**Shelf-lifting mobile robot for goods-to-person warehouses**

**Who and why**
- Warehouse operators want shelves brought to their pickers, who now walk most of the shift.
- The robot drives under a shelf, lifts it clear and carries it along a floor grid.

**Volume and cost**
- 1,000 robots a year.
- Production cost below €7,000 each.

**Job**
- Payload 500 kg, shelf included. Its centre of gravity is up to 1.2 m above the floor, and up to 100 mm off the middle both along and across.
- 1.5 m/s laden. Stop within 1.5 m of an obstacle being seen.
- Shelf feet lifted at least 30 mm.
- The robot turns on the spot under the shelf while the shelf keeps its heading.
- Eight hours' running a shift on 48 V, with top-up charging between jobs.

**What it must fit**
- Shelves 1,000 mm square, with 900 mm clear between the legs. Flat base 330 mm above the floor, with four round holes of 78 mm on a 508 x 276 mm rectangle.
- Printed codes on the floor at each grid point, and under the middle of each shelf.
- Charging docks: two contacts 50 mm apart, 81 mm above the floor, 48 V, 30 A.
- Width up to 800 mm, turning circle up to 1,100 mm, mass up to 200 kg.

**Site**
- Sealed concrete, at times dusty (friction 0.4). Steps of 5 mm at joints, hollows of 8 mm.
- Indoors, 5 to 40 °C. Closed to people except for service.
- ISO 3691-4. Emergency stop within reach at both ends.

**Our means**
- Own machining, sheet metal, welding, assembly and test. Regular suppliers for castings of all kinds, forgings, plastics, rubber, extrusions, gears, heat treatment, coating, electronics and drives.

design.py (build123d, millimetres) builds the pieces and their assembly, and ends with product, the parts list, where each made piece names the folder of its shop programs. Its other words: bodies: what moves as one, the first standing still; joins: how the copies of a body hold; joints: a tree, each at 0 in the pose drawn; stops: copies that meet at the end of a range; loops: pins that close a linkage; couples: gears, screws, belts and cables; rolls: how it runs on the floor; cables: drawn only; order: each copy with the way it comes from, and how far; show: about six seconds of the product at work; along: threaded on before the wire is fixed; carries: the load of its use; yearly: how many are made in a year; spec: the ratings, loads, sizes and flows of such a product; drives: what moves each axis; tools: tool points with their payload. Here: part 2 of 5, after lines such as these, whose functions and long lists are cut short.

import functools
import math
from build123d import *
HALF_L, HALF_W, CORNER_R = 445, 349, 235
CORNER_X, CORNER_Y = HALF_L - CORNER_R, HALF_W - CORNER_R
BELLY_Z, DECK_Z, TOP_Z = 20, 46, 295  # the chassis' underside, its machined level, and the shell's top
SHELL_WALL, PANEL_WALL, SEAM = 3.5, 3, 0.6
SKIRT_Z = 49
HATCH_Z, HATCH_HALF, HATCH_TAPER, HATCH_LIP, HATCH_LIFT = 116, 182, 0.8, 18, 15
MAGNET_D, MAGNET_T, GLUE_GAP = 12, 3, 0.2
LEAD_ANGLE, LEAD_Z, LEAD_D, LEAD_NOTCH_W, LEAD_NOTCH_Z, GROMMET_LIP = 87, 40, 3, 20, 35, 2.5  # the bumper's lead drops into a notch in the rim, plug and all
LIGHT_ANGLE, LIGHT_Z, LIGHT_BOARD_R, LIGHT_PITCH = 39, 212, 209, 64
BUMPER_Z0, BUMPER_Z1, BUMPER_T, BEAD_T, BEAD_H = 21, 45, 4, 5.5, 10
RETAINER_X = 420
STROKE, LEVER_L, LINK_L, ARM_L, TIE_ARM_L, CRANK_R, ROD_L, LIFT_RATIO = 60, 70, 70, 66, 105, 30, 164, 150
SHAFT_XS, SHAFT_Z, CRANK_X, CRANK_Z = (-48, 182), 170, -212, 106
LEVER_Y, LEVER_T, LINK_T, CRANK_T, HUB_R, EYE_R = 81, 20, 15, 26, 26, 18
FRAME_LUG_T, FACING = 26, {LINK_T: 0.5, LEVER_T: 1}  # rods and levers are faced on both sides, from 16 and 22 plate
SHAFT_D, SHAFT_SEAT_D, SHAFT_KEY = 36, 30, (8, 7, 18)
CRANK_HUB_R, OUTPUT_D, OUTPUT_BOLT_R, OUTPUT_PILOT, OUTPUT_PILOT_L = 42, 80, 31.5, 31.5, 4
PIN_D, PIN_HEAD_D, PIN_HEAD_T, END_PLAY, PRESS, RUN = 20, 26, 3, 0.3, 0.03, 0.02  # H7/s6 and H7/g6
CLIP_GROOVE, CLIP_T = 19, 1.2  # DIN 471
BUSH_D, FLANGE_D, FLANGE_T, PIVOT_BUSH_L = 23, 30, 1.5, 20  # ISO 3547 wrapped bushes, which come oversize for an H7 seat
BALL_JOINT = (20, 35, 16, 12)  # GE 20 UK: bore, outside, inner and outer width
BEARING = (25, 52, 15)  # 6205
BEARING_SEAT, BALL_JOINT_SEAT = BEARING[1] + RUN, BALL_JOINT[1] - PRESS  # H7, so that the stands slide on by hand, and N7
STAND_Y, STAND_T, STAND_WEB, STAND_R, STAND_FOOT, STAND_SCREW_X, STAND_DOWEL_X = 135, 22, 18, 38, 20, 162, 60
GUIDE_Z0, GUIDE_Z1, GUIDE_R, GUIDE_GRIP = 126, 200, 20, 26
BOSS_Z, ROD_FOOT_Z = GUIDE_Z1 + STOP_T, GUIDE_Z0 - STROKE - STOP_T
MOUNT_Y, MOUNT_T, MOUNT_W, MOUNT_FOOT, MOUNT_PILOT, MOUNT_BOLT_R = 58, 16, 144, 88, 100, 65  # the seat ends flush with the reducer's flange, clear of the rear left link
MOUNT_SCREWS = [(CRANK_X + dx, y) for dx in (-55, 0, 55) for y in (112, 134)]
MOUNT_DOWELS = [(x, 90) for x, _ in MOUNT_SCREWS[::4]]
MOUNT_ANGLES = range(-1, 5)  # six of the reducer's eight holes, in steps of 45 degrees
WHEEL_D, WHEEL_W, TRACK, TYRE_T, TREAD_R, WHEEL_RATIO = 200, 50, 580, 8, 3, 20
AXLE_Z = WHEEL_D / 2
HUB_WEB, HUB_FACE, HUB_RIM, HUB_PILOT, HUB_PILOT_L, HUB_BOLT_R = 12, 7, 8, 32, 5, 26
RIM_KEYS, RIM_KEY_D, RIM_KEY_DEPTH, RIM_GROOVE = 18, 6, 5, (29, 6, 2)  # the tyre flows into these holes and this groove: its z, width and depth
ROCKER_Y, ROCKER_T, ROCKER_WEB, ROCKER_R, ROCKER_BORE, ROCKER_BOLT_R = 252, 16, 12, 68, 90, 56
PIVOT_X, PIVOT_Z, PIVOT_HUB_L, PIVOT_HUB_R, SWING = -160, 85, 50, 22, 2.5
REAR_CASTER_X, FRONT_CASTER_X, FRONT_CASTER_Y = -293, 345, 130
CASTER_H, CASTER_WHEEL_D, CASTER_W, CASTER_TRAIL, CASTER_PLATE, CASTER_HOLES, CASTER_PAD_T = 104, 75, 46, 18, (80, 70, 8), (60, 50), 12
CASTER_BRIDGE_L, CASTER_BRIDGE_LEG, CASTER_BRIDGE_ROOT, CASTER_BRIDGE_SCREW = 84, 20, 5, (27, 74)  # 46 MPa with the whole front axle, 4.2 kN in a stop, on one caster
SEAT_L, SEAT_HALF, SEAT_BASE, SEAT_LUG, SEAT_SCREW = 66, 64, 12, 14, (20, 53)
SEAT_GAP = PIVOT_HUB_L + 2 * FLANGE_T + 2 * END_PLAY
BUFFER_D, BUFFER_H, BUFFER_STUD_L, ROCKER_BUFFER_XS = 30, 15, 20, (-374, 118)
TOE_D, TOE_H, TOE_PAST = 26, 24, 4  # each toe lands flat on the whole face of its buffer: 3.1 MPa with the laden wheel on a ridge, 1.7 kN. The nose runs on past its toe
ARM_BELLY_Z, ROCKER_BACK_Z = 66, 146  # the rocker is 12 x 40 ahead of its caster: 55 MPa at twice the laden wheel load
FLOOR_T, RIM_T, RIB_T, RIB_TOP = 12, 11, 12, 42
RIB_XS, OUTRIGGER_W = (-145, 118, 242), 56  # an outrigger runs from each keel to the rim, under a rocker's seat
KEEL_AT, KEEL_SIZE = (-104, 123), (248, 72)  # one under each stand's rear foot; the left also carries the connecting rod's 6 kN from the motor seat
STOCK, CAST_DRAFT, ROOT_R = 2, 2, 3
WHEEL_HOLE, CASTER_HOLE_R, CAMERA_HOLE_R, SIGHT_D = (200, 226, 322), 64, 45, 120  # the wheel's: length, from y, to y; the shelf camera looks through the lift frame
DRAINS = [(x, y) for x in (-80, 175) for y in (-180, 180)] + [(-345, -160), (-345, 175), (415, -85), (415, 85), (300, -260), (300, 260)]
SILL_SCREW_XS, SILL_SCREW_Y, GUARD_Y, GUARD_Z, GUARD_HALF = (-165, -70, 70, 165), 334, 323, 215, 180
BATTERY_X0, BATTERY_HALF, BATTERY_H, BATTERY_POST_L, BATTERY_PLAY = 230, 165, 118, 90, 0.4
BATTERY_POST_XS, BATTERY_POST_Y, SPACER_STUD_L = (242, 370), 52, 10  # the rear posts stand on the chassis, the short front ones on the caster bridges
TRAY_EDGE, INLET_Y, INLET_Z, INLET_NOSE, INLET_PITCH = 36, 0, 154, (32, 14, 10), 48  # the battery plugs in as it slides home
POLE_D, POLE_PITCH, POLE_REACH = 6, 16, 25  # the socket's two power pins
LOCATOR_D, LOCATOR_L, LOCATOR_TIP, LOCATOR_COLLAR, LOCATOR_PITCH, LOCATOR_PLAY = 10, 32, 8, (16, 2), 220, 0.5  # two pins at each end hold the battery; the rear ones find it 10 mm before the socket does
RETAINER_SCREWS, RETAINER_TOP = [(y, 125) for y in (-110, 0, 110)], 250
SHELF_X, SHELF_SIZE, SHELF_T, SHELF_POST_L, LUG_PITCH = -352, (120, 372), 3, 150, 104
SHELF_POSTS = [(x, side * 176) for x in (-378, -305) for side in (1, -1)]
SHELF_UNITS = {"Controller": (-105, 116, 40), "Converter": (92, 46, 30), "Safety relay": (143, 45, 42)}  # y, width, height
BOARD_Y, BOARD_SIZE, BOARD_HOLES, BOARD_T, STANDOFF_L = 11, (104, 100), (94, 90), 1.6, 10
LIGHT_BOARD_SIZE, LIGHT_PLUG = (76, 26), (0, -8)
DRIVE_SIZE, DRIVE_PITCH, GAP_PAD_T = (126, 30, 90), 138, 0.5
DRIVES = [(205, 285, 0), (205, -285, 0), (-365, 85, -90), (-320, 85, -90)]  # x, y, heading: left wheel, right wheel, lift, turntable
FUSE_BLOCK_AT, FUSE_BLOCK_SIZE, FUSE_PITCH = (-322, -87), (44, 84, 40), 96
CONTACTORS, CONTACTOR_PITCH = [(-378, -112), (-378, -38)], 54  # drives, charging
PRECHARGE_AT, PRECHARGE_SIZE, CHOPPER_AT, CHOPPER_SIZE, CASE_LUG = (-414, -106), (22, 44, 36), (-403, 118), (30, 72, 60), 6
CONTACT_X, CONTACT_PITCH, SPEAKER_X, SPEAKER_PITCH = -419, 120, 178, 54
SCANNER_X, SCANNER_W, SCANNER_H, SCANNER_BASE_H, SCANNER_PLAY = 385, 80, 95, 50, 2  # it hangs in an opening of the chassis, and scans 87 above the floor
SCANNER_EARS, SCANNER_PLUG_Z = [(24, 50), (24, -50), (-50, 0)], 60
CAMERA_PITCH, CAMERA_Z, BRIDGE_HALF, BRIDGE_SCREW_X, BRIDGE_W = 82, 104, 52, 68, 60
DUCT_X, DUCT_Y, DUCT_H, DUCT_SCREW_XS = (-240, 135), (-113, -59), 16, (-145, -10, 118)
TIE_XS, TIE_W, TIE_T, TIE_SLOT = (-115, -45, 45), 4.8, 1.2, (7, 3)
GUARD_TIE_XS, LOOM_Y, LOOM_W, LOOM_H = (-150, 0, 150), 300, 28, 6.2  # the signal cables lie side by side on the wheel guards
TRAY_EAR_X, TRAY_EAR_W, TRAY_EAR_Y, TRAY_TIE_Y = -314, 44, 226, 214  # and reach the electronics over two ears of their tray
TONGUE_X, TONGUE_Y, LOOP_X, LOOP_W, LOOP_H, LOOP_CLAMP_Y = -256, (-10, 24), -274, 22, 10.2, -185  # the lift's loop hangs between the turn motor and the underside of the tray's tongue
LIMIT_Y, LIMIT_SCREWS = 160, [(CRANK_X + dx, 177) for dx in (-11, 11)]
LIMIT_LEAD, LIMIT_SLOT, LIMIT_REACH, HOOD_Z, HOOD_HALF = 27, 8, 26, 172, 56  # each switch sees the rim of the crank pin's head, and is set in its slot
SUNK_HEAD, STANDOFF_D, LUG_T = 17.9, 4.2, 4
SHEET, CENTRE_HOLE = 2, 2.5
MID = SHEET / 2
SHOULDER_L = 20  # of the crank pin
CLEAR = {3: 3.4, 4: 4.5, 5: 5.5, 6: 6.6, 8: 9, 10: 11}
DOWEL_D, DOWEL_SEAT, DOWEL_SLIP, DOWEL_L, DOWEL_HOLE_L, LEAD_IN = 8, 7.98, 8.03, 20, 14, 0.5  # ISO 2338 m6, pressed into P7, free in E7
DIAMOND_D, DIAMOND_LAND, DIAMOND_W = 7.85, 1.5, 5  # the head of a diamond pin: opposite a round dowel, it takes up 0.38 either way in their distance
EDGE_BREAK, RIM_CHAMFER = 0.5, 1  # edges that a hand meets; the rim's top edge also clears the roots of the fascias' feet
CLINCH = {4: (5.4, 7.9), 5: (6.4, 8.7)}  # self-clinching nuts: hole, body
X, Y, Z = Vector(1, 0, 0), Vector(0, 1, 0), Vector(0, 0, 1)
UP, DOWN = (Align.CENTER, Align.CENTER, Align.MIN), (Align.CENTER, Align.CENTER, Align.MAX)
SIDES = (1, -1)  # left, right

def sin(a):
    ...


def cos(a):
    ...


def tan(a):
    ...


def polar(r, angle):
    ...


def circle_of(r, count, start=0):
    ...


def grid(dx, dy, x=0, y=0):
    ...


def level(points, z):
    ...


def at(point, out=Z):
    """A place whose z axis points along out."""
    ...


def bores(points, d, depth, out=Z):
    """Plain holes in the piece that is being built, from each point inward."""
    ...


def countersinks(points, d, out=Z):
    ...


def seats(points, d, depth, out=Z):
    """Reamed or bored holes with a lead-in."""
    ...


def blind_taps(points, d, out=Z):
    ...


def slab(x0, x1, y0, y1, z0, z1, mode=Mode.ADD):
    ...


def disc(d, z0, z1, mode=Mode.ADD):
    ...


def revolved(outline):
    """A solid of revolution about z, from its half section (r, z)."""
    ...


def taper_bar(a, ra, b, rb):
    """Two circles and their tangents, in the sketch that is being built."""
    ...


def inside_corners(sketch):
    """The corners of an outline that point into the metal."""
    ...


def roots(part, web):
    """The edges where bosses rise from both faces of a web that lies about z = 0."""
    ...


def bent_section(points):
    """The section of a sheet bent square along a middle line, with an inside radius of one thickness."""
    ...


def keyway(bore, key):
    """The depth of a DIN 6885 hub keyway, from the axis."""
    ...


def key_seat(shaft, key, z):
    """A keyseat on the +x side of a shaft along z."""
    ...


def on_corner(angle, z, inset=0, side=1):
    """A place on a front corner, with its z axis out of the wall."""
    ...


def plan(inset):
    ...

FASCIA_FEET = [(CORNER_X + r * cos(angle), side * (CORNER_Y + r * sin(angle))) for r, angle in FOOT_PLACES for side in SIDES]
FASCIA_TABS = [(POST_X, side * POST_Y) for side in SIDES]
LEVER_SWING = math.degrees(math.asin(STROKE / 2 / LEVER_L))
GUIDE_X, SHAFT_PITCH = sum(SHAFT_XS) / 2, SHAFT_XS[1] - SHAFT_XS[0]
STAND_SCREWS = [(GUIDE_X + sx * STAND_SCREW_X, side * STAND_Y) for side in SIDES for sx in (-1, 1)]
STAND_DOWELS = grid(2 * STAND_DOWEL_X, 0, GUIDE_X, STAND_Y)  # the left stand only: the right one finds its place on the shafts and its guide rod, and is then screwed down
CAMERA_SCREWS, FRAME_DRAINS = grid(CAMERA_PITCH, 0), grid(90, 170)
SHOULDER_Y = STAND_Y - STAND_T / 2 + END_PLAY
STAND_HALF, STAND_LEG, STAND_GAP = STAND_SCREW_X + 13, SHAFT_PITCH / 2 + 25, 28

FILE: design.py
TOWERS = grid(SHAFT_PITCH, 0, 0, SHAFT_Z)
STAND_TIES = [(side * x, y) for side in SIDES for x, y in ((60, 178), (52, 100), (130, 57))]


def stand_casting():
    foot = DECK_Z + STAND_FOOT + STOCK
    with BuildSketch() as outline:
        half = [(STAND_GAP, GUIDE_Z0 + 10), (STAND_GAP, DECK_Z - STOCK), (STAND_HALF, DECK_Z - STOCK), (STAND_HALF, foot), (STAND_LEG, foot), (STAND_LEG, GUIDE_Z1 - 8)]
        Polygon(*half, *[(-x, y) for x, y in half[::-1]], align=None)
        fillet([v for v in outline.vertices() if abs(abs(v.X) - STAND_LEG) + abs(v.Y - foot) < 0.1], 8)
    with BuildPart() as guide:
        with BuildSketch():
            with Locations((0, (GUIDE_Z0 + GUIDE_Z1) / 2)):
                Rectangle(3 * GUIDE_R, GUIDE_Z1 - GUIDE_Z0 + 2 * STOCK + 1)
        extrude(amount=GUIDE_R + 1, both=True, taper=CAST_DRAFT)
        Cylinder(GUIDE_R, 3 * GUIDE_Z1, rotation=(90, 0, 0), mode=Mode.INTERSECT)
    with BuildPart() as casting:
        extrude(outline.sketch, STAND_WEB / 2, both=True, taper=CAST_DRAFT)
        with BuildSketch():
            with Locations(*TOWERS):
                Circle(STAND_R)
        extrude(amount=STAND_T / 2 + STOCK, taper=CAST_DRAFT)
        with BuildSketch():
            with Locations(*TOWERS):
                Circle(STAND_R)
        extrude(amount=-STAND_T / 2, taper=CAST_DRAFT)
        add(guide.part)
        fillet(roots(casting.part, STAND_WEB), ROOT_R - 1)
        with BuildSketch():
            with Locations(*[(x * 0.88, 92) for x, _ in TOWERS]):
                Circle(24)
        extrude(amount=STAND_WEB / 2, both=True, taper=-CAST_DRAFT, mode=Mode.SUBTRACT)
        with BuildSketch():
            with Locations(*TOWERS):
                Circle(BEARING[1] / 2 - 8)
        extrude(amount=STAND_T, both=True, taper=-CAST_DRAFT, mode=Mode.SUBTRACT)
    return casting.part


def make_stand():
    face, foot = STAND_T / 2, DECK_Z + STAND_FOOT
    with BuildPart() as stand:
        add(stand_casting())
        split(bisect_by=Plane.XZ.offset(-DECK_Z), keep=Keep.BOTTOM)
        bores(level(TOWERS, face + STOCK), 2 * STAND_R + 4, STOCK)
        slab(-GUIDE_R, GUIDE_R, GUIDE_Z0 - 2 * STOCK, GUIDE_Z0, -GUIDE_R, GUIDE_R, Mode.SUBTRACT)
        slab(-GUIDE_R, GUIDE_R, GUIDE_Z1, GUIDE_Z1 + 2 * STOCK, -GUIDE_R, GUIDE_R, Mode.SUBTRACT)
        with BuildSketch():
            with GridLocations(2 * STAND_HALF, 0, 2, 1), Locations((0, foot + 8)):
                SlotCenterToCenter(2 * (STAND_HALF - STAND_LEG - 10), 16)
        extrude(amount=face, both=True, mode=Mode.SUBTRACT)
        seats(level(TOWERS, face), BEARING_SEAT, BEARING[2] + 0.5)
        bores(level(TOWERS, face), BEARING[1] - 8, STAND_T)
        seats([(0, GUIDE_Z1, 0)], BUSH_D, GUIDE_Z1 - GUIDE_Z0, Y)
        bores([(x, DECK_Z, 0) for x in (STAND_SCREW_X, -STAND_SCREW_X)], CLEAR[10], STAND_FOOT, -Y)
        seats([(x, DECK_Z, 0) for x in (STAND_DOWEL_X, -STAND_DOWEL_X)], DOWEL_SLIP, DOWEL_HOLE_L, -Y)
        bores(level(STAND_TIES, face), CLEAR[6], STAND_T)
    return stand.part


def shaft_half():
    """From the middle to one end: body, lever seat, a relieved length, and the bearing's seat."""
    seat, journal, end = SHAFT_SEAT_D / 2, BEARING[0] / 2 + 0.005, SHOULDER_Y + BEARING[2]
    return [(SHAFT_D / 2, LEVER_Y), (seat + PRESS / 2, LEVER_Y), (seat + PRESS / 2, LEVER_Y + LEVER_T), (seat - 0.1, LEVER_Y + LEVER_T + 1),
            (seat - 0.1, SHOULDER_Y), (journal, SHOULDER_Y), (journal, end - 1), (journal - 1, end), (0, end)]


def make_lift_shaft():
    with BuildPart() as shaft:
        add(revolved([(r, -z) for r, z in shaft_half()[::-1]] + shaft_half()))
        for side in SIDES:
            key_seat(SHAFT_SEAT_D, SHAFT_KEY, side * (LEVER_Y + LEVER_T / 2))
            with Locations(at(Z * side * shaft_half()[-1][1], Z * side)):
                Cone(0, CENTRE_HOLE * tan(30), CENTRE_HOLE, align=DOWN, mode=Mode.SUBTRACT)
    return shaft.part


LEVER_EYE, ARM_EYE, TIE_EYE = (-LEVER_L, 0), (0, -ARM_L), (0, -TIE_ARM_L)
CRANK_EYE, CRANK_DOWEL = (-CRANK_R, 0), (OUTPUT_BOLT_R, 0)
CRANK_BOLTS = [polar(OUTPUT_BOLT_R, side * angle) for side in SIDES for angle in (45, 90, 135)]
ROD_GAP = FLANGE_T + END_PLAY  # between a lever and its rod
CRANK_BOSS, CRANK_BOSS_D, CRANK_PIN_SEAT, CRANK_SINK = ROD_GAP + (LINK_T - BALL_JOINT[2]) / 2, 24, 5, 9


def lever_blank(eyes, stock=0):
    with BuildPart() as blank:
        with BuildSketch(Plane.XY.offset(-stock)) as outline:
            for eye in eyes:
                taper_bar((0, 0), HUB_R, eye, EYE_R)
            if len(eyes) > 1:
                fillet(inside_corners(outline.sketch_local), 20)
        extrude(amount=LEVER_T + 2 * stock)
    return blank.part


def keyed_bore(bore, thickness):
    seats([(0, 0, thickness)], bore, thickness)
    slab(0, keyway(bore, SHAFT_KEY), -SHAFT_KEY[0] / 2, SHAFT_KEY[0] / 2, 0, thickness, Mode.SUBTRACT)


def make_lever():
    with BuildPart() as lever:
        add(lever_blank([LEVER_EYE]))
        keyed_bore(SHAFT_SEAT_D, LEVER_T)
        seats([(*LEVER_EYE, 0)], PIN_D, LEVER_T, -Z)
    return lever.part


def make_bell_crank():
    with BuildPart() as crank:
        add(lever_blank([LEVER_EYE, TIE_EYE]))
        keyed_bore(SHAFT_SEAT_D, LEVER_T)
        seats([(*LEVER_EYE, 0)], PIN_D, LEVER_T, -Z)
        seats(level([ARM_EYE, TIE_EYE], LEVER_T), PIN_D, LEVER_T)
    return crank.part


def crank_blank():
    with BuildPart() as blank:
        with BuildSketch():
            taper_bar((0, 0), CRANK_HUB_R, CRANK_EYE, EYE_R)
        extrude(amount=CRANK_T)
        with Locations(CRANK_EYE):
            Cylinder(CRANK_BOSS_D / 2, CRANK_BOSS, align=DOWN)
    return blank.part


def make_crank():
    """Six screws hold it on the reducer's flange, with 700 N m of friction. The pin's shoulder stops short in its seat, so that its head clamps the ball's ring on the boss."""
    with BuildPart() as crank:
        add(crank_blank())
        seats([(0, 0, CRANK_T)], OUTPUT_PILOT, OUTPUT_PILOT_L + 1)
        seats([(*CRANK_DOWEL, CRANK_T)], DOWEL_SEAT, CRANK_T)
        bores(level(CRANK_BOLTS, 0), CLEAR[8], CRANK_T, -Z)
        bores(level(CRANK_BOLTS, 0), 15, CRANK_SINK, -Z)
        bores([(*CRANK_EYE, CRANK_T)], 16, CRANK_T + CRANK_BOSS)
        bores([(*CRANK_EYE, -CRANK_BOSS)], PIN_D, CRANK_PIN_SEAT, -Z)
    return crank.part


def rod_blank(length, far_r=EYE_R, stock=0):
    with BuildPart() as blank:
        with BuildSketch(Plane.XY.offset(-stock)) as outline:
            Circle(EYE_R)
            with Locations((length, 0)):
                Circle(far_r)
            Rectangle(length, PIN_D + 2, align=(Align.MIN, Align.CENTER))
            fillet(inside_corners(outline.sketch_local), 15)
        extrude(amount=LINK_T + 2 * stock)
    return blank.part


def bushed_rod(length):
    with BuildPart() as rod:
        add(rod_blank(length))
        seats(level([(0, 0), (length, 0)], 0), BUSH_D, LINK_T, -Z)
    return rod.part


def make_link():
    return bushed_rod(LINK_L)


def make_tie_rod():
    return bushed_rod(SHAFT_PITCH)


ROD_EYE_R = BALL_JOINT[1] / 2 + 7.5


def make_connecting_rod():
    with BuildPart() as rod:
        add(rod_blank(ROD_L, ROD_EYE_R))
        seats([(0, 0, 0)], BUSH_D, LINK_T, -Z)
        seats([(ROD_L, 0, LINK_T)], BALL_JOINT_SEAT, (LINK_T + BALL_JOINT[3]) / 2)
        bores([(ROD_L, 0, LINK_T)], BALL_JOINT[1] - 3, LINK_T)
    return rod.part


def clip_end(groove_z):
    """A pin's end with its DIN 471 groove, as a half section."""
    r, top = (PIN_D - RUN) / 2, groove_z + CLIP_T + 0.1
    return [(r, groove_z), (CLIP_GROOVE / 2, groove_z), (CLIP_GROOVE / 2, top), (r, top), (r, top + 1.4), (r - LEAD_IN, top + 1.9), (0, top + 1.9)]


def pin_outline(seat):
    """A pin that is pressed right through a lever or lug of that thickness: its head and its circlip keep it from walking out."""
    head, r, top = PIN_HEAD_D / 2, (PIN_D + PRESS) / 2, -seat - PIN_HEAD_T
    return [(0, top), (head - LEAD_IN, top), (head, top + LEAD_IN), (head, -seat), (r, -seat), (r, -LEAD_IN), ((PIN_D - RUN) / 2, -LEAD_IN), *clip_end(LINK_PIN_GROOVE)]


LINK_PIN_GROOVE, PIVOT_PIN_GROOVE = ROD_GAP + LINK_T + END_PLAY, SEAT_GAP + 2 * SEAT_LUG + END_PLAY
PIVOT_PIN_OUTLINE = [(0, -4), (12.5, -4), (13, -3.5), (13, 0), ((PIN_D - RUN) / 2, 0), *clip_end(PIVOT_PIN_GROOVE)]
GUIDE_ROD_L = BOSS_Z + GUIDE_GRIP - ROD_FOOT_Z


def make_link_pin():
    return revolved(pin_outline(LEVER_T))


def make_lug_pin():
    return revolved(pin_outline(FRAME_LUG_T))


def make_pivot_pin():
    return revolved(PIVOT_PIN_OUTLINE)


def make_guide_rod():
    with BuildPart() as rod:
        disc(PIN_D, 0, GUIDE_ROD_L)
        chamfer(rod.edges().filter_by(GeomType.CIRCLE), 1)
        blind_taps([(0, 0, GUIDE_ROD_L)], 8)
        blind_taps([(0, 0, 0)], 8, -Z)
    return rod.part


# The motor seat stands on z = 0, with the reducer's axis over its origin, along y.
MOUNT_AXIS, MOUNT_PILOT_L = CRANK_Z - DECK_Z, MOUNT_T + 1  # the bore runs out in the foot
MOUNT_SECTION = [(0, 0), (MOUNT_FOOT, 0), (MOUNT_FOOT, MOUNT_T), (MOUNT_T, MOUNT_T), (MOUNT_T, MOUNT_AXIS + MOUNT_W / 2), (0, MOUNT_AXIS + MOUNT_W / 2)]
MOUNT_BOLTS = [polar(MOUNT_BOLT_R, 22.5 + 45 * k) for k in MOUNT_ANGLES]
MOUNT_FOOT_HOLES, MOUNT_DOWEL_HOLES = ([(x - CRANK_X, y - MOUNT_Y) for x, y in points] for points in (MOUNT_SCREWS, MOUNT_DOWELS))


def make_motor_seat():
    with BuildPart() as seat:
        with BuildSketch(Plane.YZ):
            Polygon(*MOUNT_SECTION, align=None)
        extrude(amount=MOUNT_W / 2, both=True)
        seats([(0, 0, MOUNT_AXIS)], MOUNT_PILOT, MOUNT_PILOT_L, -Y)
        bores([(x, 0, MOUNT_AXIS + z) for x, z in MOUNT_BOLTS], CLEAR[8], MOUNT_T, -Y)
        bores(level(MOUNT_FOOT_HOLES, MOUNT_T), CLEAR[10], MOUNT_T)
        seats(level(MOUNT_DOWEL_HOLES, 0), DOWEL_SLIP, MOUNT_T, -Z)
    return seat.part


# ---- Running gear. The rocker lies flat as it is cast: x along it, y up from the floor.

PAD_TOP, PAD_REACH = CASTER_H + CASTER_PAD_T, CASTER_PLATE[0] / 2 + 6
ROCKER_BOLTS = [(x, AXLE_Z + y) for x, y in circle_of(ROCKER_BOLT_R, 8, 22.5)]
ROCKER_CASTER_HOLES = [(x, PAD_TOP, z) for x, z in grid(*CASTER_HOLES, REAR_CASTER_X)]
TOES = [Pos(PIVOT_X, PIVOT_Z) * Rot(Z=end * SWING) * Pos(x - PIVOT_X, DECK_Z + BUFFER_H - PIVOT_Z) for x, end in zip(ROCKER_BUFFER_XS, (-1, 1))]  # where each buffer's face meets it
ROCKER_TIP = ROCKER_BUFFER_XS[1] + TOE_D / 2 + TOE_PAST


def toe_pad():
    """A round foot that stands on the origin. It is drawn without its root radii"""
    with BuildPart() as pad:
        with BuildSketch():
            Rectangle(2 * TOE_D, TOE_H, align=(Align.CENTER, Align.MIN))
        extrude(amount=TOE_D / 2 + 1, both=True, taper=CAST_DRAFT)
        Cylinder(TOE_D / 2, 4 * TOE_H, rotation=(90, 0, 0), mode=Mode.INTERSECT)
    return pad.part


def rocker_casting():
    heel, neck, under = REAR_CASTER_X - PAD_REACH, REAR_CASTER_X + PAD_REACH, CASTER_H + 2
    (toe_x, toe_z, _), (nose_x, nose_z, _) = (place.position + Y * TOE_PAST for place in TOES)
    web_h = TOE_H - 2 * TOE_PAST
    with BuildSketch() as outline:
        Polygon((toe_x, toe_z), (toe_x + TOE_D / 2 - TOE_PAST, toe_z), (heel - 3, under), (neck + 3, under), (PIVOT_X - PIVOT_HUB_R, ARM_BELLY_Z), (0, ARM_BELLY_Z), (0, nose_z), (ROCKER_TIP, nose_z),
                (ROCKER_TIP, nose_z + web_h), (nose_x - TOE_PAST, nose_z + web_h), (ROCKER_R / 2, ROCKER_BACK_Z), (neck, ROCKER_BACK_Z), (heel, PAD_TOP + web_h), (toe_x - TOE_D / 2 + TOE_PAST, toe_z + web_h), align=None)
        fillet([v for v in outline.vertices() if abs(v.Y - under) < 0.1], 6)
    with BuildPart() as casting:
        extrude(outline.sketch, ROCKER_WEB / 2, both=True, taper=CAST_DRAFT)
        with BuildSketch():
            with Locations((PIVOT_X, PIVOT_Z)):
                Circle(PIVOT_HUB_R)
        extrude(amount=PIVOT_HUB_L / 2 + STOCK, both=True, taper=CAST_DRAFT)
        with BuildSketch():
            with Locations((REAR_CASTER_X, (CASTER_H + PAD_TOP) / 2)):
                RectangleRounded(CASTER_PLATE[0], CASTER_PAD_T + 2 * STOCK + 1, 2)
        extrude(amount=CASTER_PLATE[1] / 2, both=True, taper=CAST_DRAFT)
        with BuildSketch():
            with Locations((0, AXLE_Z)):
                Circle(ROCKER_R)
        extrude(amount=ROCKER_T / 2 + STOCK, both=True, taper=CAST_DRAFT)
        fillet(roots(casting.part, ROCKER_WEB), ROOT_R)
        add([place * toe_pad() for place in TOES])
        with BuildSketch():
            with Locations((0, AXLE_Z)):
                Circle(ROCKER_BORE / 2 - 3)
        extrude(amount=ROCKER_T, both=True, taper=-CAST_DRAFT, mode=Mode.SUBTRACT)
    return casting.part


def make_rocker():
    """It is the same on both faces, so that it serves left and right."""
    x0, x1, half = REAR_CASTER_X - CASTER_PLATE[0] / 2 - 1, REAR_CASTER_X + CASTER_PLATE[0] / 2 + 1, CASTER_PLATE[1] / 2
    with BuildPart() as rocker:
        add(rocker_casting())
        for side in SIDES:
            bores([(0, AXLE_Z, side * (ROCKER_T / 2 + STOCK))], 2 * ROCKER_R + 4, STOCK, Z * side)
            seats([(0, AXLE_Z, side * ROCKER_T / 2)], ROCKER_BORE, ROCKER_T, Z * side)
            bores([(PIVOT_X, PIVOT_Z, side * (PIVOT_HUB_L / 2 + STOCK))], 2 * PIVOT_HUB_R, STOCK, Z * side)
            seats([(PIVOT_X, PIVOT_Z, side * PIVOT_HUB_L / 2)], BUSH_D, PIVOT_HUB_L, Z * side)
            slab(x0, x1, PAD_TOP, PAD_TOP + 5, side * (ROCKER_WEB / 2 + 3), side * half, Mode.SUBTRACT)
        slab(x0, x1, CASTER_H - 5, CASTER_H, -half, half, Mode.SUBTRACT)
        bores(level(ROCKER_BOLTS, ROCKER_T / 2), CLEAR[8], ROCKER_T)
        bores(ROCKER_CASTER_HOLES, CLEAR[8], CASTER_PAD_T, Y)
    return rocker.part


# A caster bridge stands on z = 0, with its caster's axis through the origin.
CASTER_BRIDGE_H, CASTER_BRIDGE_GAP = PAD_TOP - DECK_Z, CASTER_BRIDGE_SCREW[1] - CASTER_BRIDGE_LEG / 2
CASTER_BRIDGE_HALF = [(CASTER_BRIDGE_GAP - CASTER_BRIDGE_ROOT, CASTER_H - DECK_Z), (CASTER_BRIDGE_GAP, CASTER_H - DECK_Z - CASTER_BRIDGE_ROOT), (CASTER_BRIDGE_GAP, 0),
                      (CASTER_BRIDGE_GAP + CASTER_BRIDGE_LEG, 0), (CASTER_BRIDGE_GAP + CASTER_BRIDGE_LEG, CASTER_BRIDGE_H)]
CASTER_BRIDGE_SECTION = CASTER_BRIDGE_HALF + [(-y, z) for y, z in CASTER_BRIDGE_HALF[::-1]]
CASTER_BRIDGE_SCREWS, CASTER_BRIDGE_DOWELS = grid(2 * CASTER_BRIDGE_SCREW[0], 2 * CASTER_BRIDGE_SCREW[1]), grid(0, 2 * CASTER_BRIDGE_SCREW[1])
CASTER_BRIDGE_HOLES, CASTER_BRIDGE_TAP = grid(*CASTER_HOLES[::-1]), (BATTERY_POST_XS[1] - FRONT_CASTER_X, 0, CASTER_BRIDGE_H)
CASTER_BRIDGE_PLACES = [Pos(FRONT_CASTER_X, side * FRONT_CASTER_Y, DECK_Z) for side in SIDES]


def make_caster_bridge():
    """It straddles a front caster's opening, and carries a corner of the battery tray."""
    with BuildPart() as bridge:
        with BuildSketch(Plane.YZ):
            Polygon(*CASTER_BRIDGE_SECTION, align=None)
        extrude(amount=CASTER_BRIDGE_L / 2, both=True)
        bores(level(CASTER_BRIDGE_SCREWS, CASTER_BRIDGE_H), CLEAR[10], CASTER_BRIDGE_H)
        bores(level(CASTER_BRIDGE_HOLES, CASTER_BRIDGE_H), CLEAR[8], CASTER_PAD_T)
        bores([CASTER_BRIDGE_TAP], 6, CASTER_PAD_T)
        seats(level(CASTER_BRIDGE_DOWELS, 0), DOWEL_SLIP, DOWEL_HOLE_L, -Z)
    return bridge.part


SEAT_AXIS = PIVOT_Z - DECK_Z
SEAT_HALF_SECTION = [(SEAT_HALF, 0), (SEAT_HALF, SEAT_BASE), (SEAT_GAP / 2 + SEAT_LUG, SEAT_BASE), (SEAT_GAP / 2 + SEAT_LUG, SEAT_AXIS + PIVOT_HUB_R),
                     (SEAT_GAP / 2 + 1, SEAT_AXIS + PIVOT_HUB_R), (SEAT_GAP / 2, SEAT_AXIS + PIVOT_HUB_R - 1), (SEAT_GAP / 2, SEAT_BASE)]
SEAT_SECTION = SEAT_HALF_SECTION + [(-y, z) for y, z in SEAT_HALF_SECTION[::-1]]

SEAT_SCREWS, SEAT_DOWELS = grid(2 * SEAT_SCREW[0], 2 * SEAT_SCREW[1]), grid(0, 2 * SEAT_SCREW[1])
SEAT_SET_SCREW = (0, (SEAT_GAP + SEAT_LUG) / 2, SEAT_AXIS + PIVOT_HUB_R)
SEAT_PLACES = [Pos(PIVOT_X, side * ROCKER_Y, DECK_Z) * Rot(Z=90 - 90 * side) for side in SIDES]


def make_pivot_seat():
    with BuildPart() as seat:
        with BuildSketch(Plane.YZ):
            Polygon(*SEAT_SECTION, align=None)
        extrude(amount=SEAT_L / 2, both=True)
        seats([(0, SEAT_GAP / 2 + SEAT_LUG, SEAT_AXIS)], PIN_D, SEAT_GAP + 2 * SEAT_LUG, Y)
        bores(level(SEAT_SCREWS, SEAT_BASE), CLEAR[10], SEAT_BASE)
        seats(level(SEAT_DOWELS, 0), DOWEL_SLIP, SEAT_BASE, -Z)
        bores([SEAT_SET_SCREW], 6, PIVOT_HUB_R)
    return seat.part


# The wheel's axis is z, outward from the face that bears on the reducer.
RIM_R, RIM_Z0, RIM_Z1, HUB_BOSS_R = WHEEL_D / 2 - TYRE_T, -HUB_FACE, WHEEL_W - HUB_FACE, 38
HUB_BOLTS, HUB_JACKS = circle_of(HUB_BOLT_R, 8, 22.5), circle_of(HUB_BOLT_R + 2, 2)
RIM_KEY_PLACES = [at((x, y, HUB_WEB / 2), (x, y, 0)) for x, y in circle_of(RIM_R, RIM_KEYS)]


def rim_keys():
    """What the tyre fills in the rim."""
    z, width, depth = RIM_GROOVE
    with BuildPart() as keys:
        add(revolved([(RIM_R - depth, z - width / 2), (RIM_R + 1, z - width / 2), (RIM_R + 1, z + width / 2), (RIM_R - depth, z + width / 2)]))
        with Locations(*[place * Pos(0, 0, -RIM_KEY_DEPTH) for place in RIM_KEY_PLACES]):
            Cylinder(RIM_KEY_D / 2, RIM_KEY_DEPTH + 1, align=UP)
    return keys.part


def hub_casting():
    middle, inner = HUB_WEB / 2, RIM_R - HUB_RIM
    with BuildPart() as casting:
        with BuildSketch(Plane.XZ) as section:
            Polygon((HUB_PILOT / 2 - 3, middle), (HUB_PILOT / 2 - 2.5, -STOCK), (HUB_BOSS_R - 1, -STOCK), (HUB_BOSS_R, 2), (inner - 1.5, 2), (inner - 1, RIM_Z0 - STOCK),
                    (RIM_R + 2, RIM_Z0 - STOCK), (RIM_R + 2.6, middle), (RIM_R + 1.4, RIM_Z1 + STOCK), (inner + 0.5, RIM_Z1 + STOCK), (inner - 1.5, HUB_WEB - 2),
                    (HUB_BOSS_R, HUB_WEB - 2), (HUB_BOSS_R - 1, HUB_WEB + STOCK), (HUB_PILOT / 2 - 2.5, HUB_WEB + STOCK), align=None)
            fillet([v for v in section.vertices() if abs(v.X - inner + 1.5) < 0.1], 4)
            fillet([v for v in section.vertices() if abs(v.X - HUB_BOSS_R) < 0.1], 2)
        revolve(axis=Axis.Z)
        with BuildSketch(Plane.XY.offset(middle)):
            with PolarLocations(59, 6):
                Circle(14)
        extrude(amount=middle, both=True, taper=-CAST_DRAFT, mode=Mode.SUBTRACT)
    return casting.part


def make_wheel_hub():
    with BuildPart() as hub:
        add(hub_casting())
        disc(2 * RIM_R, RIM_Z0, RIM_Z1, Mode.INTERSECT)
        disc(2 * HUB_BOSS_R + 2, -STOCK, 0, Mode.SUBTRACT)
        disc(2 * HUB_BOSS_R + 2, HUB_WEB, HUB_WEB + STOCK, Mode.SUBTRACT)
        seats([(0, 0, 0)], HUB_PILOT, HUB_WEB, -Z)
        bores(level(HUB_BOLTS, HUB_WEB), CLEAR[5], HUB_WEB)
        bores(level(HUB_JACKS, HUB_WEB), 6, HUB_WEB)
        add(rim_keys(), mode=Mode.SUBTRACT)
    return hub.part


def make_tyre():
    with BuildPart() as tyre:
        disc(WHEEL_D, RIM_Z0, RIM_Z1)
        fillet(tyre.edges().filter_by(GeomType.CIRCLE), TREAD_R)
        disc(2 * RIM_R, RIM_Z0, RIM_Z1, Mode.SUBTRACT)
        add(rim_keys())
    return tyre.part


# ---- Chassis

def spots(place, points):
    return [(round((place * Pos(p)).position.X, 3), round((place * Pos(p)).position.Y, 3)) for p in points]


DRIVE_PLACES = [Pos(x, y, DECK_Z) * Rot(Z=heading) for x, y, heading in DRIVES]
BUFFERS = [(x, side * ROCKER_Y) for side in SIDES for x in ROCKER_BUFFER_XS]
CASTERS = grid(0, 2 * ROCKER_Y, REAR_CASTER_X) + grid(0, 2 * FRONT_CASTER_Y, FRONT_CASTER_X)
BATTERY_POSTS, BATTERY_SPACERS = grid(0, 2 * BATTERY_POST_Y, BATTERY_POST_XS[0]), grid(0, 2 * FRONT_CASTER_Y, BATTERY_POST_XS[1])
SILL_SCREWS = [(side * x, side * SILL_SCREW_Y) for side in SIDES for x in SILL_SCREW_XS]
DUCT_SCREWS = [(x, sum(DUCT_Y) / 2) for x in DUCT_SCREW_XS]
BRIDGE_SCREWS = grid(2 * BRIDGE_SCREW_X, 0)
SEAT_BOLTS = [p for place in SEAT_PLACES for p in spots(place, SEAT_SCREWS)]
CASTER_BRIDGE_BOLTS, CASTER_BRIDGE_LEGS = ([p for place in CASTER_BRIDGE_PLACES for p in spots(place, points)] for points in (CASTER_BRIDGE_SCREWS, CASTER_BRIDGE_DOWELS))
DRIVE_SCREWS = [p for place in DRIVE_PLACES for p in spots(place, grid(DRIVE_PITCH, 0))]
UNIT_SCREWS = (grid(0, FUSE_PITCH, *FUSE_BLOCK_AT) + [p for c in CONTACTORS for p in grid(0, CONTACTOR_PITCH, *c)] + grid(0, CONTACT_PITCH, CONTACT_X)
               + spots(Pos(SCANNER_X, 0), SCANNER_EARS) + grid(SPEAKER_PITCH, SPEAKER_PITCH, SPEAKER_X)
               + grid(0, PRECHARGE_SIZE[1] + 2 * CASE_LUG, *PRECHARGE_AT) + grid(0, CHOPPER_SIZE[1] + 2 * CASE_LUG, *CHOPPER_AT))
RIM_SCREWS, POSTS = ([p for turn in (0, 180) for p in spots(Rot(Z=turn), points)] for points in (FASCIA_FEET, FASCIA_TABS))
CHASSIS_DOWELS = [p for place in SEAT_PLACES for p in spots(place, SEAT_DOWELS)] + CASTER_BRIDGE_LEGS + STAND_DOWELS + MOUNT_DOWELS
THROUGH_TAPS = {10: SEAT_BOLTS + CASTER_BRIDGE_BOLTS + MOUNT_SCREWS + STAND_SCREWS + POSTS, 8: BUFFERS}
BLIND_TAPS = {6: BATTERY_POSTS + SHELF_POSTS, 5: SILL_SCREWS + DUCT_SCREWS + BRIDGE_SCREWS + LIMIT_SCREWS, 4: DRIVE_SCREWS + UNIT_SCREWS + RIM_SCREWS}
SOUND_HOLES = [(SPEAKER_X + x, y) for x, y in [(0, 0), *circle_of(17, 8)]]
BUMPER_LEADS = [Rot(Z=turn) * on_corner(LEAD_ANGLE, LEAD_Z, PANEL_WALL, -1) for turn in (0, 180)]
BELLY_HOLES = {**THROUGH_TAPS, DOWEL_SEAT: CHASSIS_DOWELS, CLEAR[6]: DRAINS + SOUND_HOLES}  # those that come out underneath
FLOOR_Z, STAND_PADS = BELLY_Z + FLOOR_T, grid(2 * STAND_DOWEL_X, 2 * STAND_Y, GUIDE_X)


def corner_pad(x, y, width, run=8):
    """It runs out into the rim, so that no wedge of sand stands between them."""
    outward = math.degrees(math.atan2(y - math.copysign(CORNER_Y, y), x - math.copysign(CORNER_X, x)))
    return Pos(x, y) * Rot(Z=outward) * Pos(run / 2, 0), run, width


CHASSIS_PADS = [  # place, length between the end centres, width
    *[(Pos(p), 0, d) for d, points in ((BUFFER_D + 4, BUFFERS), (24, STAND_SCREWS + STAND_PADS), (22, BLIND_TAPS[6]), (19, BLIND_TAPS[5]), (16, UNIT_SCREWS + RIM_SCREWS))
      for p in points if p not in LIMIT_SCREWS],
    *[corner_pad(*p, 30) for p in POSTS],
    (Pos(CRANK_X + 4, LIMIT_SCREWS[0][1] + 5), 30, 30),  # the limit bracket's, which runs into the left rocker's
    *[(Pos(0, 0, -DECK_Z) * place * Pos(p), 2 * SEAT_SCREW[0], 26) for place in SEAT_PLACES for p in SEAT_DOWELS],
    *[(Pos(x + run / 2, y), 2 * CASTER_BRIDGE_SCREW[0] + run, 30) for x, y in CASTER_BRIDGE_LEGS for run in [24 * (abs(y) > FRONT_CASTER_Y)]],  # the outer ones run into the corner posts'
    *[(Pos(x, MOUNT_Y + MOUNT_FOOT / 2 + 1) * Rot(Z=90), MOUNT_FOOT - 26, 24) for x, _ in MOUNT_SCREWS[::2]],
    *[(Pos(x, y) * Rot(Z=heading), DRIVE_PITCH, 14 if x > 0 else 20) for x, y, heading in DRIVES],  # the wheel drives' are slim, as they cross a rib
]
RIBS = [  # x, y, length, width
    *[(x, 0, RIB_T, 2 * HALF_W) for x in RIB_XS], *[((RIB_XS[-1] + HALF_L) / 2, y, HALF_L - RIB_XS[-1], RIB_T) for _, y in CASTER_BRIDGE_LEGS],
    *[rib for side in SIDES for rib in (((RIB_XS[-1] - HALF_L) / 2, side * STAND_Y, HALF_L + RIB_XS[-1], RIB_T), (KEEL_AT[0], side * KEEL_AT[1], *KEEL_SIZE),
                                        (PIVOT_X, side * (STAND_Y + HALF_W) / 2, OUTRIGGER_W, HALF_W - STAND_Y))],
]


def chassis_bays():
    """The hollows between the rim, the ribs and the keels, with their draft and root radii."""
    with BuildSketch(Plane.XY.offset(FLOOR_Z)) as floors:
        plan(PANEL_WALL + RIM_T)
        for x, y, length, width in RIBS:
            with Locations((x, y)):
                Rectangle(length, width, mode=Mode.SUBTRACT)
        fillet([v for face in floors.faces() for v in face.vertices() if is_corner(v, face)], ROOT_R + 2)
    bays = [extrude(floor, RIB_TOP - FLOOR_Z, dir=Z, taper=-CAST_DRAFT, mode=Mode.PRIVATE) for floor in floors.sketch.faces()]
    return [bay.fillet(ROOT_R, bay.faces().sort_by(Axis.Z)[0].edges()) for bay in bays]


def is_corner(vertex, face):
    a, b = [e % end for e in face.edges() for end in (0, 1) if (e @ end - Vector(vertex)).length < 0.01]
    return a.cross(b).length > 0.1


def chassis_casting():
    """A tray with a rim, ribs, and a pad under every fastening. The pads are drawn without their root radii"""
    rise, bays = DECK_Z + STOCK - FLOOR_Z, chassis_bays()
    with BuildPart() as casting:
        with BuildSketch(Plane.XY.offset(BELLY_Z)):
            plan(PANEL_WALL - STOCK - 1)
        extrude(amount=DECK_Z + STOCK - BELLY_Z, taper=CAST_DRAFT)
        with BuildSketch(Plane.XY.offset(RIB_TOP)):
            plan(PANEL_WALL + RIM_T - 0.5)
        extrude(amount=rise, taper=-CAST_DRAFT, mode=Mode.SUBTRACT)
        add(bays, mode=Mode.SUBTRACT)
        add([extrude(Pos(0, 0, FLOOR_Z) * place * Face(pad_outline(length, width)), rise, taper=CAST_DRAFT, mode=Mode.PRIVATE) for place, length, width in CHASSIS_PADS])
        with BuildSketch(Plane.XY.offset(BELLY_Z)):  # openings for the wheels, the casters, the camera and the scanner
            with Locations(*[(0, side * sum(WHEEL_HOLE[1:]) / 2) for side in SIDES]):
                RectangleRounded(WHEEL_HOLE[0], WHEEL_HOLE[2] - WHEEL_HOLE[1], 15)
            with Locations(*CASTERS):
                Circle(CASTER_HOLE_R)
            Circle(CAMERA_HOLE_R)
            with Locations((SCANNER_X, 0)):
                RectangleRounded(*[SCANNER_W + 2 * SCANNER_PLAY] * 2, 8)
        extrude(amount=DECK_Z + STOCK - BELLY_Z, taper=-CAST_DRAFT, mode=Mode.SUBTRACT)
    return casting.part


def pad_outline(length, width):
    with BuildSketch() as pad:
        SlotCenterToCenter(length, width) if length else Circle(width / 2)
    return pad.face().outer_wire()


def make_chassis():
    with BuildPart() as chassis:
        with BuildSketch(Plane.XY.offset(BELLY_Z)):
            plan(PANEL_WALL)
        extrude(amount=DECK_Z - BELLY_Z)
        chamfer(chassis.edges().group_by(Axis.Z)[0], EDGE_BREAK)
        chamfer(chassis.edges().group_by(Axis.Z)[-1], RIM_CHAMFER)
        add(chassis_casting(), mode=Mode.INTERSECT)
        for d, points in THROUGH_TAPS.items():
            bores(level(points, DECK_Z), d, DECK_Z - BELLY_Z)
        for d, points in BLIND_TAPS.items():
            blind_taps(level(points, DECK_Z), d)
        seats(level(CHASSIS_DOWELS, DECK_Z), DOWEL_SEAT, DECK_Z - BELLY_Z)
        bores(level(DRAINS + SOUND_HOLES, FLOOR_Z), CLEAR[6], FLOOR_T)
        for d, points in BELLY_HOLES.items():
            countersinks(level(points, BELLY_Z), d + 2 * EDGE_BREAK, -Z)
        with Locations(*BUMPER_LEADS):
            slab(-LEAD_NOTCH_W / 2, LEAD_NOTCH_W / 2, LEAD_NOTCH_Z - LEAD_Z, DECK_Z - LEAD_Z, -RIM_T - ROOT_R, 1, Mode.SUBTRACT)
    return chassis.part


# ---- Sheet metal. Sections are drawn along the sheet's middle.

TRAY_Z, TRAY_BACK = DECK_Z + BATTERY_POST_L, BATTERY_X0 - 2 * SHEET
INLET_SCREWS, POLES, LOCATORS = (grid(pitch, 0, INLET_Y, INLET_Z) for pitch in (INLET_PITCH, POLE_PITCH, LOCATOR_PITCH))
BATTERY_L = RETAINER_X - LOCATOR_COLLAR[1] - BATTERY_X0


def sill_blank():
    with BuildPart() as sill:
        extrude(Plane.YZ * bent_section([(SILL_SCREW_Y - 9, DECK_Z + MID), (HALF_W, DECK_Z + MID), (HALF_W, BUMPER_Z0)]), CORNER_X - 0.5, both=True)
        bores([(x, SILL_SCREW_Y, DECK_Z + SHEET) for x in SILL_SCREW_XS], CLEAR[5], SHEET)
    return sill.part


def make_sill():
    """It closes the side between the bumpers."""
    with BuildPart() as sill:
        add(sill_blank())
        chamfer(sill.edges().group_by(Axis.Z)[0], EDGE_BREAK)
    return sill.part


def make_wheel_guard():
    """Its top carries the signal cables past the wheel, and the lip on its foot backs the shell's skirt."""
    foot, lip = DECK_Z + SHEET + MID, HALF_W - SHELL_WALL - 1 - MID
    with BuildPart() as guard:
        section = bent_section([(lip, foot + 11), (lip, foot), (GUARD_Y, foot), (GUARD_Y, GUARD_Z), (TRACK / 2 - WHEEL_W / 2 - 5, GUARD_Z)])
        extrude(Plane.YZ * section, GUARD_HALF, both=True)
        bores([(x, SILL_SCREW_Y, foot + MID) for x in SILL_SCREW_XS], CLEAR[5], SHEET)
        with BuildSketch(Plane.XY.offset(GUARD_Z + MID)):
            with Locations(*[p for x in GUARD_TIE_XS for p in grid(0, LOOM_W + TIE_T, x, LOOM_Y)]):
                RectangleRounded(*TIE_SLOT, 1)
        extrude(amount=-SHEET, mode=Mode.SUBTRACT)
    return guard.part


def make_battery_tray():
    floor, rear, front, side = TRAY_Z + MID, TRAY_BACK + MID, RETAINER_X - MID, BATTERY_HALF + BATTERY_PLAY + MID
    with BuildPart() as tray:
        extrude(Plane.XZ * bent_section([(rear, floor + TRAY_EDGE), (rear, floor), (front, floor), (front, HATCH_Z + 1)]), BATTERY_HALF - 6, both=True)
        extrude(Plane.YZ.offset(rear + 8) * bent_section([(-side, floor + TRAY_EDGE), (-side, floor), (side, floor), (side, floor + TRAY_EDGE)]), front - rear - 16)
        bores(level(BATTERY_POSTS + BATTERY_SPACERS, floor + MID), CLEAR[6], SHEET)
        bores([(RETAINER_X, y, z) for y, z in RETAINER_SCREWS], CLINCH[5][0], SHEET, X)
        bores([(TRAY_BACK, y, z) for y, z in INLET_SCREWS], CLINCH[4][0], SHEET, -X)
        bores([(TRAY_BACK, y, z) for y, z in LOCATORS], CLEAR[5], SHEET, -X)
        with BuildSketch(Plane.YZ.offset(TRAY_BACK)):
            with Locations((INLET_Y, INLET_Z)):
                RectangleRounded(INLET_NOSE[0] + 2, INLET_NOSE[1] + 2, 2)
        extrude(amount=SHEET, mode=Mode.SUBTRACT)
    return tray.part


def make_retainer():
    """It holds the battery in, and the hatch's magnets cling to it. Its x runs across the robot and its y up from the floor."""
    with BuildPart() as plate:
        with BuildSketch():
            with Locations((0, HATCH_Z + 1)):
                RectangleRounded(2 * (BATTERY_HALF - 6), RETAINER_TOP - HATCH_Z - 1, 5, align=(Align.CENTER, Align.MIN))
            with Locations((0, 205)):
                RectangleRounded(220, 70, 15, mode=Mode.SUBTRACT)
        extrude(amount=SHEET)
        bores(level(RETAINER_SCREWS + LOCATORS, SHEET), CLEAR[5], SHEET)
    return plate.part


LOCATOR_OUTLINE = [(0, 0), (LOCATOR_COLLAR[0] / 2, 0), (LOCATOR_COLLAR[0] / 2, LOCATOR_COLLAR[1]), (LOCATOR_D / 2, LOCATOR_COLLAR[1]),
                   (LOCATOR_D / 2, LOCATOR_L - LOCATOR_TIP), (LOCATOR_D / 4, LOCATOR_L), (0, LOCATOR_L)]


def make_battery_pin():
    with BuildPart() as pin:
        add(revolved(LOCATOR_OUTLINE))
        blind_taps([(0, 0, 0)], 5, -Z)
    return pin.part


def make_camera_bridge():
    half = [(BRIDGE_SCREW_X + 9, DECK_Z + MID), (BRIDGE_HALF, DECK_Z + MID), (BRIDGE_HALF, CAMERA_Z + MID)]
    with BuildPart() as bridge:
        extrude(Plane.XZ * bent_section(half + [(-x, z) for x, z in half[::-1]]), BRIDGE_W / 2, both=True)
        bores(level(BRIDGE_SCREWS, DECK_Z + SHEET), CLEAR[5], SHEET)
        bores(level(CAMERA_SCREWS, CAMERA_Z + SHEET), CLEAR[4], SHEET)
    return bridge.part


DUCT_LOOM = (DUCT_Y[1] - DUCT_Y[0] + SHEET, DUCT_H + 1)


def make_cable_duct():
    floor = DECK_Z + MID
    with BuildPart() as duct:
        section = bent_section([(DUCT_Y[0], DECK_Z + DUCT_H), (DUCT_Y[0], floor), (DUCT_Y[1], floor), (DUCT_Y[1], DECK_Z + DUCT_H)])
        extrude(Plane.YZ.offset(DUCT_X[0]) * section, DUCT_X[1] - DUCT_X[0])
        bores(level(DUCT_SCREWS, floor + MID), CLEAR[5], SHEET)
    return duct.part


def on_lever(shaft_x, eye, swing=-LEVER_SWING):
    """Where an eye of a lever lies in the side view (x, z); swing is lowest by default."""
    return shaft_x + eye[0] * cos(swing) + eye[1] * sin(swing), SHAFT_Z - eye[0] * sin(swing) + eye[1] * cos(swing)


def crank_angle(swing):
    """The crank's angle above +x that the connecting rod gives it."""
    x, z = on_lever(SHAFT_XS[0], ARM_EYE, swing)
    d = math.hypot(x - CRANK_X, z - CRANK_Z)
    return math.degrees(math.atan2(z - CRANK_Z, x - CRANK_X) + math.acos((d * d + CRANK_R ** 2 - ROD_L ** 2) / (2 * d * CRANK_R)))


def on_crank(angle):
    return CRANK_X + CRANK_R * cos(angle), CRANK_Z + CRANK_R * sin(angle)


CRANK_LOW = on_crank(crank_angle(-LEVER_SWING))
LIMITS = [on_crank(crank_angle(end * LEVER_SWING) + end * LIMIT_LEAD) for end in (-1, 1)]


def make_limit_bracket():
    """It holds the two limit switches, and its top is a hood over the crank."""
    foot = DECK_Z + MID
    with BuildPart() as bracket:
        section = bent_section([(LIMIT_SCREWS[0][1] + 9, foot), (LIMIT_Y + MID, foot), (LIMIT_Y + MID, HOOD_Z), (MOUNT_Y + MOUNT_T + 10, HOOD_Z)])
        extrude(Plane.YZ.offset(CRANK_X) * section, HOOD_HALF, both=True)
        bores(level(LIMIT_SCREWS, foot + MID), CLEAR[5], SHEET)
        with BuildSketch(Plane.XZ.offset(-LIMIT_Y)):
            with Locations(*LIMITS):
                SlotCenterToCenter(LIMIT_SLOT, 12.5, rotation=90)
        extrude(amount=-SHEET, mode=Mode.SUBTRACT)
    return bracket.part


SHELF_Z = DECK_Z + SHELF_POST_L
SHELF_NUTS = [p for y, _, _ in SHELF_UNITS.values() for p in grid(LUG_PITCH, 0, 0, y)]
SHELF_STANDOFFS = grid(*BOARD_HOLES, 0, BOARD_Y)


def shelf_blank():
    with BuildPart() as blank:
        with BuildSketch():
            RectangleRounded(*SHELF_SIZE, 25)
            with Locations((TRAY_EAR_X - SHELF_X, 0)):
                RectangleRounded(TRAY_EAR_W, 2 * TRAY_EAR_Y, 5)
            with Locations((TONGUE_X - SHELF_X, sum(TONGUE_Y) / 2)):
                RectangleRounded(50, TONGUE_Y[1] - TONGUE_Y[0], 5, align=(Align.MAX, Align.CENTER))
            with Locations(*grid(LOOP_W + TIE_T, 0, LOOP_X - SHELF_X, sum(TONGUE_Y) / 2), *grid(LOOM_W + TIE_T, 2 * TRAY_TIE_Y, TRAY_EAR_X - SHELF_X)):
                RectangleRounded(*TIE_SLOT, 1, rotation=90, mode=Mode.SUBTRACT)
        extrude(amount=SHELF_T)
        bores([(x - SHELF_X, y, SHELF_T) for x, y in SHELF_POSTS], CLEAR[6], SHELF_T)
    return blank.part


def make_shelf():
    """The electronics' tray, over the rear bay."""
    with BuildPart() as shelf:
        add(shelf_blank())
        bores(level(SHELF_NUTS, SHELF_T), CLINCH[4][0], SHELF_T)
        bores(level(SHELF_STANDOFFS, SHELF_T), STANDOFF_D, SHELF_T)
    return shelf.part


# ---- Circuit boards, bare

def board(size, holes):
    with BuildPart() as pcb:
        with BuildSketch():
            RectangleRounded(*size, 2)
        extrude(amount=BOARD_T)
        bores(level(holes, BOARD_T), 3.2, BOARD_T)
    return pcb.part


def make_interface_board():
    return board(BOARD_SIZE, grid(*BOARD_HOLES))


def make_light_board():
    return board(LIGHT_BOARD_SIZE, grid(LIGHT_PITCH, 0))


# ---- Standard parts

CAP_HEADS = {3: (5.5, 2.5), 4: (7, 3), 5: (8.5, 4), 6: (10, 5), 8: (13, 6), 10: (16, 8)}  # across the head, and the key


def hex_socket(key, top, depth):
    with BuildSketch(Plane.XY.offset(top)) as socket:
        RegularPolygon(key / 2, 6, major_radius=False)
    extrude(socket.sketch, -depth, mode=Mode.SUBTRACT)


@functools.cache
def make_screw(standard):
    """A socket screw from its name, such as ISO4762 M8x20. DIN 7984 has the low head."""
    kind, size = standard.split()
    d, length = map(int, size[1:].split("x"))
    head, key = CAP_HEADS[d]
    r, tip = d / 2, [(0, -length), (0.4 * d, -length), (d / 2, 0.1 * d - length)]
    if kind == "ISO10642":
        top, outline = 0, [(r, r - SUNK_HEAD / 2), (SUNK_HEAD / 2, 0)]
    elif kind == "ISO4026":
        top, key, outline = 0, r, [(r, 0)]
    elif kind == "ISO7380":
        top, key, head = 0.55 * d, key - 1, {4: 7.6, 5: 9.5, 6: 10.5, 8: 14}[d]
        outline = [(r, 0), (head / 2, 0), (head / 2, 0.08 * d), (0.42 * head, 0.25 * d), (0.22 * head, top)]
    else:
        top = d if kind == "ISO4762" else d / 2 + 1
        outline = [(r, 0), (head / 2, 0), (head / 2, top - 0.1 * d), (head / 2 - 0.1 * d, top)]
    with BuildPart() as screw:
        add(revolved(tip + outline + [(0, top)]))
        hex_socket(key, top, 0.4 * d)
    return screw.part


def make_tapping_screw():
    return revolved([(0, -9.5), (0.3, -9.5), (1.45, -7.2), (1.45, 0), (2.75, 0), (2.75, 1.4), (1.8, 2.4), (0, 2.4)])


def make_shoulder_screw():
    """ISO 7379, 20 x 20 with an M16 thread."""
    top = SHOULDER_L + 14
    with BuildPart() as screw:
        add(revolved([(0, -22), (7, -22), (8, -21), (8, 0), (9.99, 0), (9.99, SHOULDER_L), (15, SHOULDER_L), (15, top - 1), (14, top), (0, top)]))
        hex_socket(10, top, 8)
    return screw.part


def make_ring(bore, outside, height):
    with BuildPart() as ring:
        disc(outside, 0, height)
        disc(bore, 0, height, Mode.SUBTRACT)
    return ring.part


def make_nut(d, across, height):
    with BuildPart() as nut:
        with BuildSketch():
            RegularPolygon(across / 2, 6, major_radius=False)
            Circle(d / 2, mode=Mode.SUBTRACT)
        extrude(amount=height)
    return nut.part


def make_dowel():
    r = DOWEL_D / 2
    return revolved([(0, 0), (r - 0.8, 0), (r, 0.8), (r, DOWEL_L - 0.8), (r - 0.8, DOWEL_L), (0, DOWEL_L)])


def diamond_outline():
    """Half section (r, z): a dowel's shank, and the head."""
    shank, head, lead = DOWEL_D / 2, DIAMOND_D / 2, 0.8
    return [(0, 0), (shank - lead, 0), (shank, lead), (shank, DOWEL_L / 2), (head, DOWEL_L / 2), (head, DOWEL_L - lead), (head - lead, DOWEL_L), (0, DOWEL_L)]


def diamond_flats():
    """Four flats that leave two lands on the head, at +y and -y."""
    tip = DIAMOND_D / 2 * DIAMOND_W / (DIAMOND_W - DIAMOND_LAND)
    with BuildSketch() as flats:
        Polygon((DIAMOND_W / 2, 0), (0, tip), (-DIAMOND_W / 2, 0), (0, -tip), align=None)
    return flats.sketch


def make_diamond_pin():
    with BuildPart() as pin:
        add(revolved(diamond_outline()))
        with BuildSketch(Plane.XY.offset(DOWEL_L / 2)):
            Circle(DOWEL_D)
            add(diamond_flats(), mode=Mode.SUBTRACT)
        extrude(amount=DOWEL_L / 2, mode=Mode.SUBTRACT)
    return pin.part


def make_lock_nut():
    """ISO 10511 M4."""
    with BuildPart() as nut:
        add(make_nut(4, 7, 3.2))
        add(revolved([(2, 3.2), (3.3, 3.2), (2.8, 5), (2, 5)]))
    return nut.part


def make_clinch_nut(d):
    hole, body = CLINCH[d]
    return revolved([(d / 2, -0.9), (hole / 2, -0.9), (hole / 2, 0), (body / 2, 0), (body / 2, 2), (d / 2, 2)])


def make_cable_tie(width, height, corner=1):
    """A loop round that width and height, about the x axis, with its head on top."""
    with BuildPart() as tie:
        with BuildSketch(Plane.YZ):
            RectangleRounded(width + 2 * TIE_T, height + 2 * TIE_T, corner + TIE_T)
            RectangleRounded(width, height, corner, mode=Mode.SUBTRACT)
            with Locations((0, height / 2)):
                Rectangle(7, 5, align=(Align.CENTER, Align.MIN))
        extrude(amount=TIE_W / 2, both=True)
    return tie.part


def make_magnet():
    return revolved([(0, 0), (MAGNET_D / 2, 0), (MAGNET_D / 2, MAGNET_T), (0, MAGNET_T)])


def make_circlip():
    with BuildPart() as clip:
        with BuildSketch():
            with Locations((-0.6, 0)):
                Circle(11.5)
            with Locations((11.5, 0)):
                RectangleRounded(5, 10, 2)
            Circle(CLIP_GROOVE / 2, mode=Mode.SUBTRACT)
            Rectangle(15, 1.5, align=(Align.MIN, Align.CENTER), mode=Mode.SUBTRACT)
            with Locations((11.7, 2.8), (11.7, -2.8)):
                Circle(1, mode=Mode.SUBTRACT)
        extrude(amount=CLIP_T)
    return clip.part


def make_flanged_bush(length):
    bore = PIN_D / 2 + RUN
    return revolved([(bore, -length), (BUSH_D / 2, -length), (BUSH_D / 2, 0), (FLANGE_D / 2, 0), (FLANGE_D / 2, FLANGE_T), (bore, FLANGE_T)])


def make_key(key):
    """It lies along z with its back on x = 0."""
    with BuildPart() as piece:
        with BuildSketch(Plane.YZ):
            SlotOverall(key[2], key[0], rotation=90)
        extrude(amount=key[1])
    return piece.part


def make_ball_joint_ring(inner):
    bore, outside, wide, narrow = BALL_JOINT
    with BuildPart() as ring:
        if inner:
            Sphere(14.5)
            disc(outside, -wide / 2, wide / 2, Mode.INTERSECT)
            disc(bore, -wide, wide, Mode.SUBTRACT)
        else:
            disc(outside, -narrow / 2, narrow / 2)
            Sphere(14.53, mode=Mode.SUBTRACT)
    return ring.part


def make_post(length, stud_l=12):
    """A hexagon spacer, M6 male and female."""
    with BuildPart() as post:
        with BuildSketch():
            RegularPolygon(6, 6, major_radius=False)
        extrude(amount=length)
        disc(6, -stud_l, 0)
        bores([(0, 0, length)], 6, 16)
    return post.part


def make_buffer():
    with BuildPart() as buffer:
        disc(BUFFER_D, 0, BUFFER_H)
        chamfer(buffer.edges().sort_by(Axis.Z)[-1], (BUFFER_D - TOE_D) / 2)
        disc(8, -BUFFER_STUD_L, 0)
    return buffer.part


def make_grommet():
    """It is slit from below and slides down over the lead, which runs along z. Its lips straddle the rim, and the shell's skirt holds it down."""
    half, floor, top = LEAD_NOTCH_W / 2, LEAD_NOTCH_Z - LEAD_Z, SKIRT_Z - LEAD_Z
    ends = (-RIM_T - GROMMET_LIP, GROMMET_LIP)
    with BuildPart() as grommet:
        slab(-half - 2, half + 2, floor, top, *ends)
        for side in SIDES:
            slab(side * half, side * (half + 2), floor, top, -RIM_T, 0, Mode.SUBTRACT)
        disc(LEAD_D, *ends, Mode.SUBTRACT)
        slab(-0.1, 0.1, floor, 0, *ends, Mode.SUBTRACT)
    return grommet.part


# ---- Bought units. A motor's shaft points along +z from its flange, and its plugs stand on +y.

def servo_bolts(servo):
    return circle_of(servo[3], 4, 45)


def servo_plugs(servo):
    """The tops of the plugs: power with brake, and encoder."""
    return [(0, servo[0] / 2 + 14, -servo[1] + 62), (0, servo[0] / 2 + 14, -servo[1] + 20)]
